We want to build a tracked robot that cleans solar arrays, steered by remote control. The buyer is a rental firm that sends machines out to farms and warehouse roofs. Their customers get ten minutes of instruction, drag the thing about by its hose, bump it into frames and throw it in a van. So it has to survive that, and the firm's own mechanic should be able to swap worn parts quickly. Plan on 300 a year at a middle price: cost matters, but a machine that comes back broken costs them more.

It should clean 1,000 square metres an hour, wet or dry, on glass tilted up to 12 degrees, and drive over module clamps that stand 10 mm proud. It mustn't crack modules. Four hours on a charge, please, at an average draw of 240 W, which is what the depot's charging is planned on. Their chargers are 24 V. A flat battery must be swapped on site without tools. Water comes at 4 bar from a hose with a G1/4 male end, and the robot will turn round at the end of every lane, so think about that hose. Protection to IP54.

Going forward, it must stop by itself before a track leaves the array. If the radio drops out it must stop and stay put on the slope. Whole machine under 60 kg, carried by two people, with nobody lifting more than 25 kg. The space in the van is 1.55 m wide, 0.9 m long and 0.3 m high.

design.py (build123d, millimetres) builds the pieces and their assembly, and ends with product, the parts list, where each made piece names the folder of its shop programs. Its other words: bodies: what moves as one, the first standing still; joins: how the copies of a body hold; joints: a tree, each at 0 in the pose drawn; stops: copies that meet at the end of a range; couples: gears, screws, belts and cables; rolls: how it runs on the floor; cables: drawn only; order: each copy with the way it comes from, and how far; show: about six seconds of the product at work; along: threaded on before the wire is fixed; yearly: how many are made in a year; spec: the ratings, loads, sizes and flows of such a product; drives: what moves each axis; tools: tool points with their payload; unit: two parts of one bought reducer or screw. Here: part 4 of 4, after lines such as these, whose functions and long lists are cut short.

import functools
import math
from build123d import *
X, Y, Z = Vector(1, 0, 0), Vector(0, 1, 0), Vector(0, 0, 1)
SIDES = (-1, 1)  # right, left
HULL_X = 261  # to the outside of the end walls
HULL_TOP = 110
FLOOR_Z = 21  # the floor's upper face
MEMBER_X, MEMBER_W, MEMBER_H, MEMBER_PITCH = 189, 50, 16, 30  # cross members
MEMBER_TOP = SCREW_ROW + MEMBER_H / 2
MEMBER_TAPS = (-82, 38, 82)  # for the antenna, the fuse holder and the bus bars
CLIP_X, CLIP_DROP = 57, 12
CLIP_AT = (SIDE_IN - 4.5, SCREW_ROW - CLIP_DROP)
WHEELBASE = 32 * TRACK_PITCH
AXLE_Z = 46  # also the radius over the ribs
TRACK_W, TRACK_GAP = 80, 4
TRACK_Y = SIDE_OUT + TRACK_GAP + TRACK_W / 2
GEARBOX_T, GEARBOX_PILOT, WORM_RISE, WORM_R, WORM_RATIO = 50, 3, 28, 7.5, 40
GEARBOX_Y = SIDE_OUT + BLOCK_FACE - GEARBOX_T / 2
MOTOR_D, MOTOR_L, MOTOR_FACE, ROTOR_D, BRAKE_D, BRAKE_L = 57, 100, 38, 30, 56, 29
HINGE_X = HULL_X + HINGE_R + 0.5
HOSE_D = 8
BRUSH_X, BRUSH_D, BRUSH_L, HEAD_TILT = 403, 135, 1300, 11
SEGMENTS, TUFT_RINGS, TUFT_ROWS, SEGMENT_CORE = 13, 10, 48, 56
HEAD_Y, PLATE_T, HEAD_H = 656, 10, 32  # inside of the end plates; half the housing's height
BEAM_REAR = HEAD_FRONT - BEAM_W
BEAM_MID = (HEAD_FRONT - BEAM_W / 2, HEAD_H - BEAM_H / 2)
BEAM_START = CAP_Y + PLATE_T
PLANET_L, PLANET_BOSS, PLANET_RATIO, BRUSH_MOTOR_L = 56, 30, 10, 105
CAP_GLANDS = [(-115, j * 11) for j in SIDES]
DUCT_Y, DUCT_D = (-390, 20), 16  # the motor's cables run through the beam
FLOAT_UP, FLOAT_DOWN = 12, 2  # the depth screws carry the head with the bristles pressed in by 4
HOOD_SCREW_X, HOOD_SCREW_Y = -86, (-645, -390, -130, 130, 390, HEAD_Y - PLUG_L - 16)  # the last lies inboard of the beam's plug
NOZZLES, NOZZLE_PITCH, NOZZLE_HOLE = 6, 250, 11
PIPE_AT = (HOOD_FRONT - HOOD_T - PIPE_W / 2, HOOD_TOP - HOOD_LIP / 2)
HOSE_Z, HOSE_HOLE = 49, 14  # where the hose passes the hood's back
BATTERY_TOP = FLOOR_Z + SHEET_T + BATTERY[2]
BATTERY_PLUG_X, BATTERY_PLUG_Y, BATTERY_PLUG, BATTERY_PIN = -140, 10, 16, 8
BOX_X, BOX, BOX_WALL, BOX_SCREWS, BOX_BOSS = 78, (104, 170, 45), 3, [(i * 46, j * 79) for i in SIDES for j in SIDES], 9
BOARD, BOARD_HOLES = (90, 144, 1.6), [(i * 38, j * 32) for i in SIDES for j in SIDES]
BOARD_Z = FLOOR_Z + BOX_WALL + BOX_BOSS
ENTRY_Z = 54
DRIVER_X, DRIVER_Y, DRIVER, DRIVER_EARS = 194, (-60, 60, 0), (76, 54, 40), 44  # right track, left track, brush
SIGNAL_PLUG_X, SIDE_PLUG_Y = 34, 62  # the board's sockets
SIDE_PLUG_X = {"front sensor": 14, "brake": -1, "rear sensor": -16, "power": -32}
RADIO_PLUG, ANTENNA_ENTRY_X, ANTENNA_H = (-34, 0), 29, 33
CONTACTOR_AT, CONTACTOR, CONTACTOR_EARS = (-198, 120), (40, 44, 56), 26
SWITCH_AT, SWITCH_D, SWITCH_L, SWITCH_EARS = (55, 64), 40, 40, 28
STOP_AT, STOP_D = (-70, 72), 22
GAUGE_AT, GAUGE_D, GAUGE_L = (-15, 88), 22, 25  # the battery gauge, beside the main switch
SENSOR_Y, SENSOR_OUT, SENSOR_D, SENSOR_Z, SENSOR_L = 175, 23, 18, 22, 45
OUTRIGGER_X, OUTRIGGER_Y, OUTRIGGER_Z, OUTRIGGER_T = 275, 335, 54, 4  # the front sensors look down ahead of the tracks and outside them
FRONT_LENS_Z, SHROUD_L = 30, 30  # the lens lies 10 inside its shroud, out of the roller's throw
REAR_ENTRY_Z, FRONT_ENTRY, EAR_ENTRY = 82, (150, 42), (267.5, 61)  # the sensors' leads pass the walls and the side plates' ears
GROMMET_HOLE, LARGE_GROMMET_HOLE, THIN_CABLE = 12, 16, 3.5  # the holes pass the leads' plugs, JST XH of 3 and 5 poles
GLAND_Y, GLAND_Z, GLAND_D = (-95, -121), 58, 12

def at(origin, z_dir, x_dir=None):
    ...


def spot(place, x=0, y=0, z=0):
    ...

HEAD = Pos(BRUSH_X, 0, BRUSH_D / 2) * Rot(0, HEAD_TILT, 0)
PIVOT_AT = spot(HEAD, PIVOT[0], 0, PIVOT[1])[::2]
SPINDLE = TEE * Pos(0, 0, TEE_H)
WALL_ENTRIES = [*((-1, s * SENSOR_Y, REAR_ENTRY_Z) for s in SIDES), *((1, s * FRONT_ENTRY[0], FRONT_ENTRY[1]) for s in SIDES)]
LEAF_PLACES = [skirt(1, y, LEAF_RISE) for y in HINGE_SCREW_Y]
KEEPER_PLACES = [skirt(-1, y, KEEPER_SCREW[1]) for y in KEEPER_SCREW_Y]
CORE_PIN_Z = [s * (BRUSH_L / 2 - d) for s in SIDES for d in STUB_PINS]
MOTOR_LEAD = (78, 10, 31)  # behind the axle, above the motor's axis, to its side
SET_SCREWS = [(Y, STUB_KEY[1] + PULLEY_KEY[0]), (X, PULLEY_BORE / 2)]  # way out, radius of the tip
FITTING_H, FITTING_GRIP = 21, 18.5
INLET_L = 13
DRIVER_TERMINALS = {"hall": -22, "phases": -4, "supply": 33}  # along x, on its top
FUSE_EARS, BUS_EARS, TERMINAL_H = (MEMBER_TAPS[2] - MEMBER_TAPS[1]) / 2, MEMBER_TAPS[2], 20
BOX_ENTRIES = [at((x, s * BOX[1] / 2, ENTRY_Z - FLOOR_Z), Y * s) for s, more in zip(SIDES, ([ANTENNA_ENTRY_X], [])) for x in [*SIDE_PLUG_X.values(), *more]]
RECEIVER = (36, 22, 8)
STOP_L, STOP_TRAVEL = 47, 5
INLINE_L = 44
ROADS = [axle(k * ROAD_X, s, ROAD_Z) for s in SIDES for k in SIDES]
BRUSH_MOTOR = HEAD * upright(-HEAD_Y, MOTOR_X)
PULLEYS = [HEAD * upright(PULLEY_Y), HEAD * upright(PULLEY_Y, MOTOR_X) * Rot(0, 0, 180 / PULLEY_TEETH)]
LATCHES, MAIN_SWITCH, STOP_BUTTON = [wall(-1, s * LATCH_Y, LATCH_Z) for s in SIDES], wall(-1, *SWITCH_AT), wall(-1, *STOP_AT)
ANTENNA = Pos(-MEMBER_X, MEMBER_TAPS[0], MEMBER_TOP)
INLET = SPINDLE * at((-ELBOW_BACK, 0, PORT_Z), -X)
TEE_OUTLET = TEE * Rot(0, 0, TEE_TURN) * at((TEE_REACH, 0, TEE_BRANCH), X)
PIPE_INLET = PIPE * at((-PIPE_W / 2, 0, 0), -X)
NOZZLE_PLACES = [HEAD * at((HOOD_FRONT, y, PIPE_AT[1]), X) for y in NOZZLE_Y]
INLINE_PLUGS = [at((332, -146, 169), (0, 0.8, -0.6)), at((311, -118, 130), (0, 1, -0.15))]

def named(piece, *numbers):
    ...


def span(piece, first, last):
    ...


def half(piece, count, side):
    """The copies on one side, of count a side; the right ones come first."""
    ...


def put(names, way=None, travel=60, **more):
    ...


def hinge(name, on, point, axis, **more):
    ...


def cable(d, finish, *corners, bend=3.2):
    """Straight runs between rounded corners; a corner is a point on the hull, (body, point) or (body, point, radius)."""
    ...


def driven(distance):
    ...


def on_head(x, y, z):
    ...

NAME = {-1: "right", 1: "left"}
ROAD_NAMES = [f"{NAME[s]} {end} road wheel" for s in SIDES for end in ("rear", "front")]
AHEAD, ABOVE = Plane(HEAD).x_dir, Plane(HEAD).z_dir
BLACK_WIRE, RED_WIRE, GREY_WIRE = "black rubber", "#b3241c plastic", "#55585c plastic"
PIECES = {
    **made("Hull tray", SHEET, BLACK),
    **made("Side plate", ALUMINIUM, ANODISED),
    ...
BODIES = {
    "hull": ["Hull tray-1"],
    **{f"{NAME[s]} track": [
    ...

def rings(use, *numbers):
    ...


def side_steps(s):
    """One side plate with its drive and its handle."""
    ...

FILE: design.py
def track_steps(s):
    out, k = Y * s, (s + 3) // 2
    return [
        put(named("Tension slider", k), -out, 30), put(named("Idler axle", k), out, 60), put(named("Jack screw", k), -X, 60),
        put(half("Road axle", 2, s), out, 40),
        {"group": f"{NAME[s]} idler wheel", "steps": [put(named("Idler wheel", k)), put(rings("Idler root", k), -out, 25), put(rings("Idler", k), out, 25)]},
        put(f"@{NAME[s]} idler wheel", out, 100), put(named("Idler washer", k), out, 20), put(named("Axle screw", k), out, 30),
        *(step for n in (2 * k - 1, 2 * k) for step in (
            {"group": ROAD_NAMES[n - 1], "steps": [put(named("Road wheel", n)), put(rings("Road", 2 * n - 1), -out, 20), put(rings("Road", 2 * n), out, 20)]},
            put(f"@{ROAD_NAMES[n - 1]}", out, 100), put(named("Road washer", n), out, 20), put(named("Road screw", n), out, 25))),
        put(named("Wheel key", k), Z, 20), put(named("Drive wheel", k), out, 100), put(named("Drive wheel washer", k), out, 20), put(named("Drive wheel screw", k), out, 30),
        *(put(named(piece, k), in_place="wound") for piece in ("Track cords", "Track")),  # vulcanised into one endless track, which is slipped on with the idler run forward
        put(named("Sensor arm", k), out, 20), put(half("Sensor arm screw", 2, s), out, 20),
    ]


ORDER = [
    put("Hull tray"),
    put([*span("Clinch nut", 1, 16), *named("Large clinch nut", 1, 2)], -Z, 10), put(span("Clinch nut", 17, 22), X, 10),
    put(span("Large clinch nut", 3, 6), -X, 10), put(span("Drain valve", 1, 4), -Z, 10),
    put(named("Rear post", 1, 2), Z, 100), put(span("Wall screw", 1, 4), -X, 25), put(named("Front post", 1, 2), Z, 100), put(span("Wall screw", 5, 8), X, 25),
    *(step for s in SIDES for step in side_steps(s)),
    *(step for s in SIDES for step in track_steps(s)),
    put(named("Cable grommet", 10, 11), -X, 15), put(named("Cable grommet", 12, 13), X, 15),
    put(named("Cable gland", 1, 2), X, 20), put(named("Gland nut", 1, 2), -X, 15),
    put(named("Sensor bracket", 1, 2), -X, 20), put(span("Panel screw", 1, 4), -X, 50),
    *(step for k in range(1, 5) for step in (
        {"group": f"sensor {k}", "steps": [put(named("Edge sensor", k)), put(named("Sensor nut", k), Z, 40)]}, put(f"@sensor {k}", Z, 50))),
    put(named("Sensor nut", 5, 6), -Z, 20), put(named("Sensor shroud", 1, 2), -Z, 25),
    put(["Main switch-1", "Main switch knob-1"], -X, 60), put(named("Panel screw", 5, 6), -X, 20),
    put(["Emergency stop-1", "Emergency stop head-1"], -X, 60), put("Emergency stop nut", X, 50),
    put("Battery gauge", -X, 40), put("Battery gauge nut", X, 30),
    put([*named("Latch housing", 1, 2), *named("Latch wing", 1, 2)], -X, 30),
    put(named("Latch nut", 1, 2), X, 25), put(named("Latch hook", 1, 2), X, 15), put(named("Latch screw", 1, 2), X, 20),
    put([*span("Motor driver", 1, 3), "Contactor-1"], Z, 100), put(span("Driver screw", 1, 8), Z, 100),
    {"group": "controller", "steps": [
        put("Control box"), put(span("Large cable grommet", 1, 3), X, 15), put(span("Cable grommet", 1, 5), -Y, 15), put(span("Cable grommet", 6, 9), Y, 15),
        put("Controller board", Z, 50), put(span("Board screw", 1, 4), Z, 50)]},
    put("@controller", Z, 100),
    {"group": "lid", "steps": [put("Control box lid"), put("Radio receiver", -Z, 20)]},
    put("@lid", Z, 60), put(span("Box screw", 1, 4), Z, 70),
    put("Battery tray", Z, 100), put(span("Tray screw", 1, 4), Z, 100),
    put(named("Cross member", 1, 2), Z, 70), *(put(half("Member screw", 4, s), Y * s, 35) for s in SIDES),
    put(["Fuse holder-1", "Bus bars-1"], Z, 30), put(span("Terminal screw", 1, 4), Z, 30), put(span("Branch fuse", 1, 3), Z, 20), put("Antenna", Z, 20),
    put("Battery", Z, 150),
    {"group": "strap", "steps": [put("Battery strap"), put("Battery pad", -Z, 110)]},
    put("@strap", Z, 150), put(named("Thumb screw", 1, 2), Z, 100), put(named("Battery plug", 1, 2), Z, 20),
    put(named("Depth nut", 1, 2), X, 20), put(named("Depth screw", 1, 2), X, 45),
    {"group": "capped end", "steps": [put("Motor cap"), put(named("Plug dowel", 1, 2), Y, 15), put(named("Housing dowel", 1, 2), -Y, 15)]},
    {"group": "motor housings", "steps": [
        put("Motor housing"), put(named("Housing dowel", 3, 4), -Y, 15), put("@capped end", Y, 20), put(span("Cap screw", 1, 4), Y, 25),
        put("Beam plug", Y, 15), put(named("Plug screw", 1, 2), -Y, 140)]},
    {"group": "brush gearmotor", "steps": [
        put("Drive plate"), put(named("Housing dowel", 5, 6), Y, 15),
        put(["Brush gearbox-1", "Brush planet carrier-1", "Brush motor stator-1", "Brush motor rotor-1"], Y, 60), put(span("Motor screw", 1, 4), -Y, 50)]},
    {"group": "roller", "steps": [
        put("Roller tube"), put("Drive stub", -Y, 70), put("Idle stub", Y, 70), put(span("Stub pin", 1, 4), AHEAD, 40),
        put("Roller washer", -Y, 60), put("Roller circlip", -Y, 60), *(put(named("Brush segment", k), Y, BRUSH_L + 50) for k in range(1, SEGMENTS + 1)),
        put(named("Roller washer", 2), Y, 30), put(named("Roller circlip", 2), Y, 30), put(rings("Roller", 1), -Y, 60), put("Bearing circlip", -Y, 50)]},
    {"group": "idle end", "steps": [
        put("End plate"), put(named("Plug dowel", 3, 4), -Y, 15), put(rings("Roller", 2), -Y, 20), put(named("Beam plug", 2), -Y, 15), put(named("Plug screw", 3, 4), Y, 25)]},
    {"group": "belt drive", "steps": [put(named("Pulley", 1, 2)), put("Brush belt", in_place="wound")]},  # the pulleys are laid into the endless belt
    *({"group": f"nozzle {k}", "steps": [put(named("Nozzle", k)), put(named("Nozzle nut", k), -AHEAD, 20)]} for k in range(1, NOZZLES + 1)),
    {"group": "hood", "steps": [
        put("Spray pipe"), put("Pipe plug", -Y, 15), put(named("Pipe plug", 2), Y, 15), put("Pipe fitting", -AHEAD, 15),
        put("Hood", Y, BRUSH_L + 100), *(put(f"@nozzle {k}", AHEAD, 20) for k in range(1, NOZZLES + 1)), put("Hose grommet", -AHEAD, 15)]},
    {"group": "brush head", "steps": [  # each plug slides in until its plate seats on the beam's milled end, and is screwed fast there
        put("Head beam"), put(named("Duct grommet", 1, 2), -AHEAD, 15),
        put(named("Head arm", 1, 2), -AHEAD, 20), put(span("Arm screw", 1, 4), AHEAD, 45), put("Pivot bush", -Y, 20), put(named("Pivot bush", 2), Y, 20),
        put("@motor housings", -Y, 70), put(named("Beam screw", 1, 2), -AHEAD, 25), put(named("Cable gland", 3, 4), Y, 20),
        put("Gear housing", -Y, 20), put("@brush gearmotor", -Y, 180), put(span("Housing screw", 1, 4), -Y, 100),
        put("@roller", path=[[0, 60, 0], [round(v, 2) for v in AHEAD * 150]]), put("@idle end", Y, 70), put(named("Beam screw", 3, 4), -AHEAD, 25), put(named("Bearing circlip", 2), Y, 15),
        put("Pulley key", ABOVE, 20), put("@belt drive", -Y, 40),
        *(put(named("Pulley screw", 2 * k + n + 1), Plane(p * at((0, 0, 0), way, Z)).z_dir, 20) for k, p in enumerate(PULLEYS) for n, (way, _) in enumerate(SET_SCREWS)),
        put("Side case", -Y, 50), put("Case sleeve", -Y, 40), put("Case washer", -Y, 20), put("Case screw", -Y, 50),
        put("@hood", ABOVE, 80), put(["Hood end screw-1", *span("Hood screw", 1, len(HOOD_SCREW_Y) - 1)], ABOVE, 70)]},
    put("Cover gasket", Z, 70),
    {"group": "water swivel", "steps": [
        put("Swivel spindle"), put("Swivel O-ring", Z, 40), put(named("Swivel O-ring", 2), Z, 20), put("Swivel elbow", Z, 40), put("Swivel circlip", Z, 15), put("Inlet adapter", -X, 15)]},
    {"group": "tee", "steps": [put("Tee stud"), put("Tee sealing ring", Z, 15), put("Water tee", Z, 20), put("Tee fitting", Plane(TEE_OUTLET).z_dir, 15)]},
    {"group": "hinged cover", "steps": [
        put("Cover"), put("Backing plate", -Z, 70), put(span("Backing washer", 1, 4), Z, 10), put(span("Backing screw", 1, 4), Z, 20),
        put("@tee", Z, 35), put("Stud nut", -Z, 70), put("@water swivel", Z, 20),
        put([*named("Hinge fixed leaf", 1, 2), *named("Hinge moving leaf", 1, 2)], X, 20), put(span("Hinge screw", 1, 4), Plane(LEAF_PLACES[0]).z_dir, 25),
        *(put(span(piece, 1, 4), -Plane(LEAF_PLACES[0]).z_dir, 15) for piece in ("Hinge washer", "Hinge nut")),
        put(named("Latch keeper", 1, 2), -Z, 30), *(put(names, Plane(KEEPER_PLACES[0]).z_dir, 20) for names in ("Cover grip", span("Keeper screw", 1, 4)))]},
    put("@hinged cover", Z, 90), put(span("Hinge foot screw", 1, 4), X, 30),
    put("@brush head", X, 80),
    *(put(half(pin, 1, s), Y * -s, 36) for pin in ("Pivot pin", "Limit pin") for s in SIDES),
    put(["Brush power plug-1", "Brush signal plug-1"], Z, 100),
]

# The cables' ways inside
POWER_D, HALL_D, BRUSH_POWER_D, BRUSH_HALL_D = 5, THIN_CABLE, 6, 4

BOARD_TOP, DRIVER_TOP, TERMINAL_Z = BOARD_Z + BOARD[2], FLOOR_Z + DRIVER[2] + 3, MEMBER_TOP + TERMINAL_H / 2 + 2
TERMINAL_X = {name: DRIVER_X + x for name, x in DRIVER_TERMINALS.items()}
FUSE_Y, BEHIND_SWITCHES, WALL_GAP_X, FLOOR_RUN_Z = MEMBER_TAPS[2] - FUSE_EARS, -235, HULL_X - 18, 30
GAUGE_RISER_X = -MEMBER_X - MEMBER_W / 2 - 6
COAX_D, COAX_X, COAX_Z = 2.5, BOX_X + ANTENNA_ENTRY_X, MEMBER_TOP + 5
PLUG_Y, PLUG_Z = BATTERY_PLUG_Y + BATTERY_PLUG / 2, BATTERY_TOP + BATTERY_PLUG / 2


def to_bus_bars(s):
    """Through the clip on a side plate, and over the track motor."""
    return [(-150, s * CLIP_AT[0], CLIP_AT[1]), (CLIP_X, s * CLIP_AT[0], CLIP_AT[1]), (100, s * CLIP_AT[0], CLIP_AT[1]), (135, s * 205, TERMINAL_Z), (135, s * 55, TERMINAL_Z), (MEMBER_X - 13, s * 55, TERMINAL_Z)]


def from_board(s, socket, out=20):
    x = BOX_X + SIDE_PLUG_X[socket]
    return [(x, s * SIDE_PLUG_Y, BOARD_TOP), (x, s * SIDE_PLUG_Y, ENTRY_Z), (x, s * (BOX[1] / 2 + out), ENTRY_Z)]


def under_motor(s, socket, y, x_end):
    x = BOX_X + SIDE_PLUG_X[socket]
    return [*from_board(s, socket), (x, s * 130, FLOOR_RUN_Z), (x, s * y, FLOOR_RUN_Z), (x_end, s * y, FLOOR_RUN_Z)]


def to_rear_sensor(s):
    x, y = -HULL_X - SENSOR_OUT, s * SENSOR_Y
    return [(-WALL_GAP_X, y, REAR_ENTRY_Z), (x, y, REAR_ENTRY_Z), (x, y, SENSOR_Z + SENSOR_L)]


def to_front_sensor(s):
    """Out of the front wall, behind the head's arm, through the ear and along the sensor's arm."""
    (y, z), (x, over), top = FRONT_ENTRY, EAR_ENTRY, FRONT_LENS_Z + SENSOR_L
    return [(WALL_GAP_X, s * y, z), (OUTRIGGER_X, s * y, z), (OUTRIGGER_X, s * 176, z), (x, s * 199, over), (x, s * 280, over),
            (OUTRIGGER_X, s * 312, top + 12), (OUTRIGGER_X, s * OUTRIGGER_Y, top + 12), (OUTRIGGER_X, s * OUTRIGGER_Y, top)]


def to_track_motor(s, terminal, d, rise):
    x, z = WHEELBASE / 2 - MOTOR_LEAD[0], AXLE_Z + WORM_RISE + MOTOR_LEAD[1] + rise
    return cable(d, BLACK_WIRE, (TERMINAL_X[terminal], s * DRIVER_Y[1], DRIVER_TOP), (TERMINAL_X[terminal], s * DRIVER_Y[1], z), (x, s * 100, z), (x, s * (GEARBOX_Y - MOTOR_LEAD[2]), z))


def on_plug(k, *distances):
    return [("head", spot(INLINE_PLUGS[k], z=z)) for z in distances]


def through_beam(rise, gland):
    """In at the beam's middle, out beside the motor cap, and through a gland to the motor."""
    inside, z = BEAM_REAR + 17, BEAM_MID[1] + rise
    return [on_head(*p) for p in [
        (gland[0] - 2, DUCT_Y[1], z), (inside, DUCT_Y[1], z), (inside, DUCT_Y[0], z), (gland[0] - 2, DUCT_Y[0], z), (gland[0], BEAM_START + 33, gland[1]),
        (gland[0], PLANET_L + BRUSH_MOTOR_L - HEAD_Y, gland[1])]]


CABLES = [
    cable(POWER_D, RED_WIRE, (BATTERY_PLUG_X, PLUG_Y, PLUG_Z), (BATTERY_PLUG_X, FUSE_Y, PLUG_Z), (12 - MEMBER_X, FUSE_Y, PLUG_Z - 5)),
    cable(POWER_D, RED_WIRE, (-12 - MEMBER_X, SWITCH_AT[0], TERMINAL_Z), (BEHIND_SWITCHES, SWITCH_AT[0], TERMINAL_Z), (BEHIND_SWITCHES, SWITCH_AT[0], SWITCH_AT[1] + SWITCH_D / 2)),
    cable(POWER_D, RED_WIRE, (BEHIND_SWITCHES - 2, SWITCH_AT[0] + SWITCH_D / 2, SWITCH_AT[1]), (BEHIND_SWITCHES - 2, CONTACTOR_AT[1], SWITCH_AT[1]), (CONTACTOR_AT[0] - CONTACTOR[0] / 2, CONTACTOR_AT[1], SWITCH_AT[1])),
    cable(POWER_D, RED_WIRE, (CONTACTOR_AT[0], CONTACTOR_AT[1] + CONTACTOR[1] / 2, 68), (CONTACTOR_AT[0], 178, 68), *to_bus_bars(1)),
    cable(POWER_D, BLACK_WIRE, (BATTERY_PLUG_X, -PLUG_Y, PLUG_Z), (BATTERY_PLUG_X, -38, PLUG_Z), (-226, -38, PLUG_Z - 5), (-226, -38, SWITCH_AT[1]), (-226, SWITCH_AT[0] - SWITCH_D / 2, SWITCH_AT[1])),
    cable(POWER_D, BLACK_WIRE, (SWITCH_L - HULL_X, SWITCH_AT[0], 58), (-178, SWITCH_AT[0], 58), (-178, -178, 58), *to_bus_bars(-1)),
    *(cable(POWER_D, RED_WIRE, (MEMBER_X + 13, y, TERMINAL_Z), (TERMINAL_X["supply"], y, TERMINAL_Z), (TERMINAL_X["supply"], y, DRIVER_TOP)) for y in DRIVER_Y),
    *(to_track_motor(s, *lead) for s in SIDES for lead in (("phases", POWER_D, 2.5), ("hall", HALL_D, -3))),
    *(cable(THIN_CABLE, GREY_WIRE, (BOX_X + SIGNAL_PLUG_X, y, BOARD_TOP), (BOX_X + SIGNAL_PLUG_X, y, ENTRY_Z), (DRIVER_X - DRIVER[0] / 2, y, ENTRY_Z)) for y in DRIVER_Y),
    *(cable(THIN_CABLE, BLACK_WIRE, *from_board(s, "front sensor"), (130, s * 110, FLOOR_RUN_Z), (WALL_GAP_X, s * 110, FLOOR_RUN_Z), *to_front_sensor(s)) for s in SIDES),
    *(cable(THIN_CABLE, BLACK_WIRE, *under_motor(s, "rear sensor", 183, -WALL_GAP_X), *to_rear_sensor(s)) for s in SIDES),
    *(cable(THIN_CABLE, GREY_WIRE, *from_board(s, "brake", 13), (48, s * 112, AXLE_Z + WORM_RISE), (48, s * (GEARBOX_Y - BRAKE_D / 2), AXLE_Z + WORM_RISE)) for s in SIDES),
    cable(THIN_CABLE, GREY_WIRE, (-WALL_GAP_X, SWITCH_AT[0] + 12, SWITCH_AT[1] + 16), (-WALL_GAP_X, SWITCH_AT[0] + 12, TERMINAL_Z), (-12 - MEMBER_X, SWITCH_AT[0] + 12, TERMINAL_Z)),
    cable(THIN_CABLE, GREY_WIRE, (-8 - MEMBER_X, MEMBER_TAPS[2] - 6, TERMINAL_Z), (-8 - MEMBER_X, 150, TERMINAL_Z), (BEHIND_SWITCHES, 150, TERMINAL_Z), (BEHIND_SWITCHES, 150, FLOOR_RUN_Z),
          *under_motor(1, "power", 176, BEHIND_SWITCHES)[::-1]),
    cable(THIN_CABLE, GREY_WIRE, (GAUGE_L - HULL_X, *GAUGE_AT), (GAUGE_RISER_X, *GAUGE_AT), (GAUGE_RISER_X, GAUGE_AT[0], TERMINAL_Z), (-8 - MEMBER_X, GAUGE_AT[0], TERMINAL_Z), (-8 - MEMBER_X, MEMBER_TAPS[1] + 6, TERMINAL_Z)),
    cable(THIN_CABLE, GREY_WIRE, *under_motor(-1, "power", 176, BEHIND_SWITCHES), (BEHIND_SWITCHES, STOP_AT[0], FLOOR_RUN_Z), (BEHIND_SWITCHES, STOP_AT[0], STOP_AT[1] - (STOP_D - 1) / 2)),
    cable(THIN_CABLE, GREY_WIRE, (STOP_L - HULL_X, *STOP_AT), (CONTACTOR_AT[0], *STOP_AT), (CONTACTOR_AT[0], CONTACTOR_AT[1] - CONTACTOR[1] / 2, STOP_AT[1])),
    cable(THIN_CABLE, GREY_WIRE, (BOX_X + RADIO_PLUG[0], RADIO_PLUG[1], BOARD_TOP), (BOX_X + RADIO_PLUG[0], RADIO_PLUG[1], FLOOR_Z + BOX[2] - 4), (BOX_X - RECEIVER[0] / 2, 0, FLOOR_Z + BOX[2] - 4)),
    cable(COAX_D, BLACK_WIRE, (BOX_X + RECEIVER[0] / 2, 0, FLOOR_Z + BOX[2] - 4), (COAX_X, 0, FLOOR_Z + BOX[2] - 4), (COAX_X, -40, ENTRY_Z), (COAX_X, -98, ENTRY_Z), (COAX_X, -98, COAX_Z),
          (20, -195, COAX_Z), (-MEMBER_X, -195, COAX_Z), spot(ANTENNA, 0, -6, COAX_Z - MEMBER_TOP)),
    cable(BRUSH_POWER_D, BLACK_WIRE, (TERMINAL_X["phases"], 0, DRIVER_TOP), (TERMINAL_X["phases"], 0, 86), (212, -70, 86), (226, GLAND_Y[0], GLAND_Z), (302, GLAND_Y[0], GLAND_Z),
          (301, -114, 92), ("head", (300, -184, 118)), ("head", (324, -212, 168)), *on_plug(0, -48, -INLINE_L / 2), bend=3.05),
    cable(BRUSH_POWER_D, BLACK_WIRE, *on_plug(0, INLINE_L / 2, 52), ("head", (306, -72, 138)), on_head(-119, -25, 14), *through_beam(2.1, CAP_GLANDS[1]), bend=3.05),
    cable(BRUSH_HALL_D, BLACK_WIRE, (TERMINAL_X["hall"], 0, DRIVER_TOP), (TERMINAL_X["hall"], 0, 78), (200, -45, 74), (200, GLAND_Y[1], 68), (236, GLAND_Y[1], GLAND_Z), (298, GLAND_Y[1], GLAND_Z),
          (294, -156, 84), (310, -166, 112), *on_plug(1, -42, -INLINE_L / 2)),
    cable(BRUSH_HALL_D, BLACK_WIRE, *on_plug(1, INLINE_L / 2, 34), on_head(-112, -50, 4), on_head(-117, -10, 3), *through_beam(-3.2, CAP_GLANDS[0])),
    cable(HOSE_D, BLACK_WIRE, ("cover", spot(TEE_OUTLET, z=FITTING_H - FITTING_GRIP)), ("cover", spot(TEE_OUTLET, z=FITTING_H + 34), 70), ("cover", (222, 45, 188), 90),
          (*on_head(-103, 0, HOSE_Z), 45), on_head(-58, 0, HOSE_Z), on_head(-38, 0, PIPE_AT[1]), ("head", spot(PIPE_INLET, z=FITTING_H - FITTING_GRIP))),
]

product = {
    "name": "Tracked solar panel cleaning robot",
    "yearly": 300,
    "pieces": PIECES,
    "bodies": BODIES,
    "joins": [
        *([nut, "Hull tray-1", "press"] for nut in [*span("Clinch nut", 1, 22), *span("Large clinch nut", 1, 6)]),
        *([f"Drive bearing inner ring-{k}", f"Drive shaft-{(k + 1) // 2}", "press"] for k in range(1, 5)),
        *([f"{use} bearing outer ring-{k}", f"Idler wheel-{k}", "press"] for use in ("Idler root", "Idler") for k in (1, 2)),
        *([f"Road bearing outer ring-{k}", f"Road wheel-{(k + 1) // 2}", "press"] for k in range(1, 9)),
        ["Roller bearing inner ring-1", "Drive stub-1", "press"], ["Roller bearing outer ring-2", "End plate-1", "press"],
        *([f"Track-{k}", f"Track cords-{k}", "overmould"] for k in (1, 2)),
        *([f"{use} dowel-{2 * k - n}", f"{seat}-1", "press"] for use, seats in (("Plug", ("Motor cap", "End plate")), ("Housing", ("Motor cap", "Motor housing", "Drive plate")))
          for k, seat in enumerate(seats, 1) for n in (1, 0)),
        *([f"{pin}-{k}", f"Side plate-{k}", "snap"] for pin in ("Pivot pin", "Limit pin") for k in (1, 2)),
        *([f"Shaft seal-{k}", f"Bearing block-{k}", "press"] for k in (1, 2)),
        *([f"Pivot bush-{k}", f"Head arm-{k}", "press"] for k in (1, 2)),
        *([pin, "Drive stub-1" if y < 0 else "Idle stub-1", "press"] for pin, y in zip(span("Stub pin", 1, 4), CORE_PIN_Z)),
        *([f"Handle cap-{k}", f"Handle bar-{(k + 1) // 2}", "glue"] for k in range(1, 5)),
        *([f"{use} circlip-{k}", stub, "snap"] for use in ("Roller", "Bearing") for k, stub in enumerate(("Drive stub-1", "Idle stub-1"), 1)), ["Swivel circlip-1", "Swivel spindle-1", "snap"],
        *([f"Cable grommet-{k}", "Control box-1" if k <= len(BOX_ENTRIES) else "Hull tray-1", "snap"] for k in range(1, 1 + len(BOX_ENTRIES) + len(WALL_ENTRIES))),
        *([grommet, "Control box-1", "snap"] for grommet in span("Large cable grommet", 1, 3)), *([valve, "Hull tray-1", "snap"] for valve in span("Drain valve", 1, 4)),
        ["Duct grommet-1", "Head beam-1", "snap"], ["Duct grommet-2", "Head beam-1", "snap"], ["Hose grommet-1", "Hood-1", "snap"],
        ["Backing plate-1", "Cover-1", "glue"],  # a bed of elastic sealant, round the stud and the four screws
        ["Cover gasket-1", "Hull tray-1", "glue"], ["Battery pad-1", "Battery strap-1", "glue"], ["Radio receiver-1", "Control box lid-1", "glue"],
        *([plug, "Battery-1", "press"] for plug in named("Battery plug", 1, 2)), *([fuse, "Bus bars-1", "press"] for fuse in span("Branch fuse", 1, 3)),  # plugged by hand into sprung contacts
    ],
    "joints": [
        *(hinge(f"{NAME[s]} track", "hull", (WHEELBASE / 2, s * TRACK_Y, AXLE_Z), Y) for s in SIDES),
        *(hinge(f"{NAME[s]} rotor", "hull", (WHEELBASE / 2, s * GEARBOX_Y, AXLE_Z + WORM_RISE), X) for s in SIDES),
        *(hinge(f"{NAME[s]} idler", "hull", (-WHEELBASE / 2, s * TRACK_Y, AXLE_Z), Y) for s in SIDES),
        *(hinge(name, "hull", spot(place, z=TRACK_GAP + TRACK_W / 2), Y) for name, place in zip(ROAD_NAMES, ROADS)),
        hinge("head", "hull", (PIVOT_AT[0], 0, PIVOT_AT[1]), -Y, range=[-FLOAT_DOWN, FLOAT_UP], holds_by="load"),
        hinge("brush", "head", spot(HEAD), Y),
        hinge("brush pulley", "head", spot(BRUSH_MOTOR), Y),
        hinge("brush rotor", "head", spot(BRUSH_MOTOR), Y),
        *(hinge(f"{NAME[s]} latch", "hull", spot(LATCHES[k - 1]), X, range=[0, 90], holds_by=[f"Latch housing-{k}", f"Latch wing-{k}"]) for k, s in enumerate(SIDES, 1)),
        hinge("cover", "hull", (HINGE_X, 0, HULL_TOP), Y, range=[0, 90], after={f"{NAME[s]} latch": 90 for s in SIDES}, holds_by=["Hinge fixed leaf-1", "Hinge moving leaf-1"]),
        hinge("swivel", "cover", spot(SPINDLE), Z),
        hinge("main switch", "hull", spot(MAIN_SWITCH), X, range=[0, 90], holds_by=["Main switch-1", "Main switch knob-1"]),
        {**hinge("emergency stop", "hull", spot(STOP_BUTTON), X, range=[0, STOP_TRAVEL], holds_by=["Emergency stop-1", "Emergency stop head-1"]), "type": "slide"},
    ],
    "stops": [
        {"joint": "head", "at": FLOAT_UP, "between": ["Head arm-1", "Limit pin-1"]},
        {"joint": "head", "at": -FLOAT_DOWN, "between": ["Head arm-1", "Depth screw-1"]},
    ],
    "couples": [
        *({"follows": f"{NAME[s]} rotor", "drive": f"{NAME[s]} track", "ratio": WORM_RATIO, "between": [f"Track motor rotor-{k}", f"Track worm wheel-{k}"], "unit": True} for k, s in enumerate(SIDES, 1)),
        *({"follows": f"{NAME[s]} idler", "drive": f"{NAME[s]} track", "between": [f"Idler wheel-{k}", f"Drive wheel-{k}"], "belt": f"Track-{k}"} for k, s in enumerate(SIDES, 1)),
        *({"follows": name, "drive": f"{NAME[SIDES[k // 2]]} track", "between": [f"Road wheel-{k + 1}", f"Drive wheel-{k // 2 + 1}"], "belt": f"Track-{k // 2 + 1}"} for k, name in enumerate(ROAD_NAMES)),
        {"follows": "brush pulley", "drive": "brush", "between": ["Pulley-2", "Pulley-1"], "belt": "Brush belt-1"},
        {"follows": "brush rotor", "drive": "brush pulley", "ratio": PLANET_RATIO, "between": ["Brush motor rotor-1", "Brush planet carrier-1"], "unit": True},
    ],
    "drives": [
        *({"joint": f"{NAME[s]} track", "by": [f"Track motor stator-{k}", f"Track motor rotor-{k}"], "rated": 10, "peak": 20, "speed": 480, "brake": True} for k, s in enumerate(SIDES, 1)),
        {"joint": "brush", "by": ["Brush motor stator-1", "Brush motor rotor-1"], "rated": 4.3, "peak": 6.4, "speed": 1800},
    ],
    "tools": [{"on": "Roller tube-1", "at": [BRUSH_X, 0, 0], "payload_kg": 0}],
    "rolls": {"along": [1, 0, 0], "wheels": []},
    # Rails: 24 V from the pack (45 Ah, protection board 60 A), through the 40 A fuse and both poles of the main switch.
    #   Drive rail, 24 V, 22 A rated and 41 A for seconds: contactor, bus bars, and a 15 A fuse and a twin lead of 2.5 mm2 to each of the three 15 A drivers.
    #   Control rail, 24 V 1.5 A: a twin lead from the main switch, through the 5 A fuse, to the controller board, which makes 5 V 0.5 A, and one from that fuse to the battery gauge.
    #   Each twin lead is drawn as one cable
    # Track motors: the right and the left driver, each with a phase cable (1.5 mm2) and a Hall cable. Their brakes: two switched outputs of the board, 0.3 A each.
    # Brush motor: the middle driver; its phase and Hall cables leave by the front glands, have in-line plugs, and run through the beam.
    # Drivers: speed, direction, enable and tacho, one cable each from the board. Edge sensors: four 5 V inputs of the board. Receiver: its serial input, by a lead of three cores (5 V, ground, data).
    # Antenna: a coaxial lead from the receiver; it stands on the rear cross member, above the hull's rim and under the plastic cover.
    # The board's leads come with their plugs, which pass the holes; the split grommets close round them afterwards. Its 24 V inlet and stop sockets are JST PH, the others JST XH.
    # Battery gauge: it shows the charge as soon as the main switch is on, and sounds below 20%. At 15% the controller stops the brush, and leaves the rest to drive back on.
    # Edge sensors: the front pair lies outside the tracks, the rear pair between them. So the robot cleans and changes lanes forward, and the controller backs it only straight, along its own track.
    # Emergency stop: in series with the contactor's coil, which the board switches; it cuts all three drives, and the brakes drop in.
    "cables": CABLES,
    "order": ORDER,
    "show": [  # the roller sweeps forward, away from the tracks
        {"move": {"head": FLOAT_UP}, "seconds": 0.6},
        {"move": {"head": 0, "brush": -360}, "seconds": 0.6},
        {"move": {**driven(750), "brush": -2160, "swivel": 30}, "seconds": 2.4, "steady": True},
        {"move": {**driven(0), "brush": -3960, "swivel": -30}, "seconds": 2.4, "steady": True},
    ],
    "spec": {
        "grams": 53000, "volts": 24, "watts": 240, "run_hours": 4, "ip": 54,
        "mates": [["Inlet adapter-1", "G1/4"]],
        "flows": [
            {"of": "water", "bar": 4, "in": list(spot(INLET, z=INLET_L - 2)), "out": list(spot(TEE_OUTLET, z=FITTING_H - 3)), "bore": 4},
            {"of": "water", "bar": 4, "in": list(spot(PIPE_INLET, z=FITTING_H - 3)), "out": list(spot(NOZZLE_PLACES[0], z=5)), "bore": 4},
        ],
    },
}
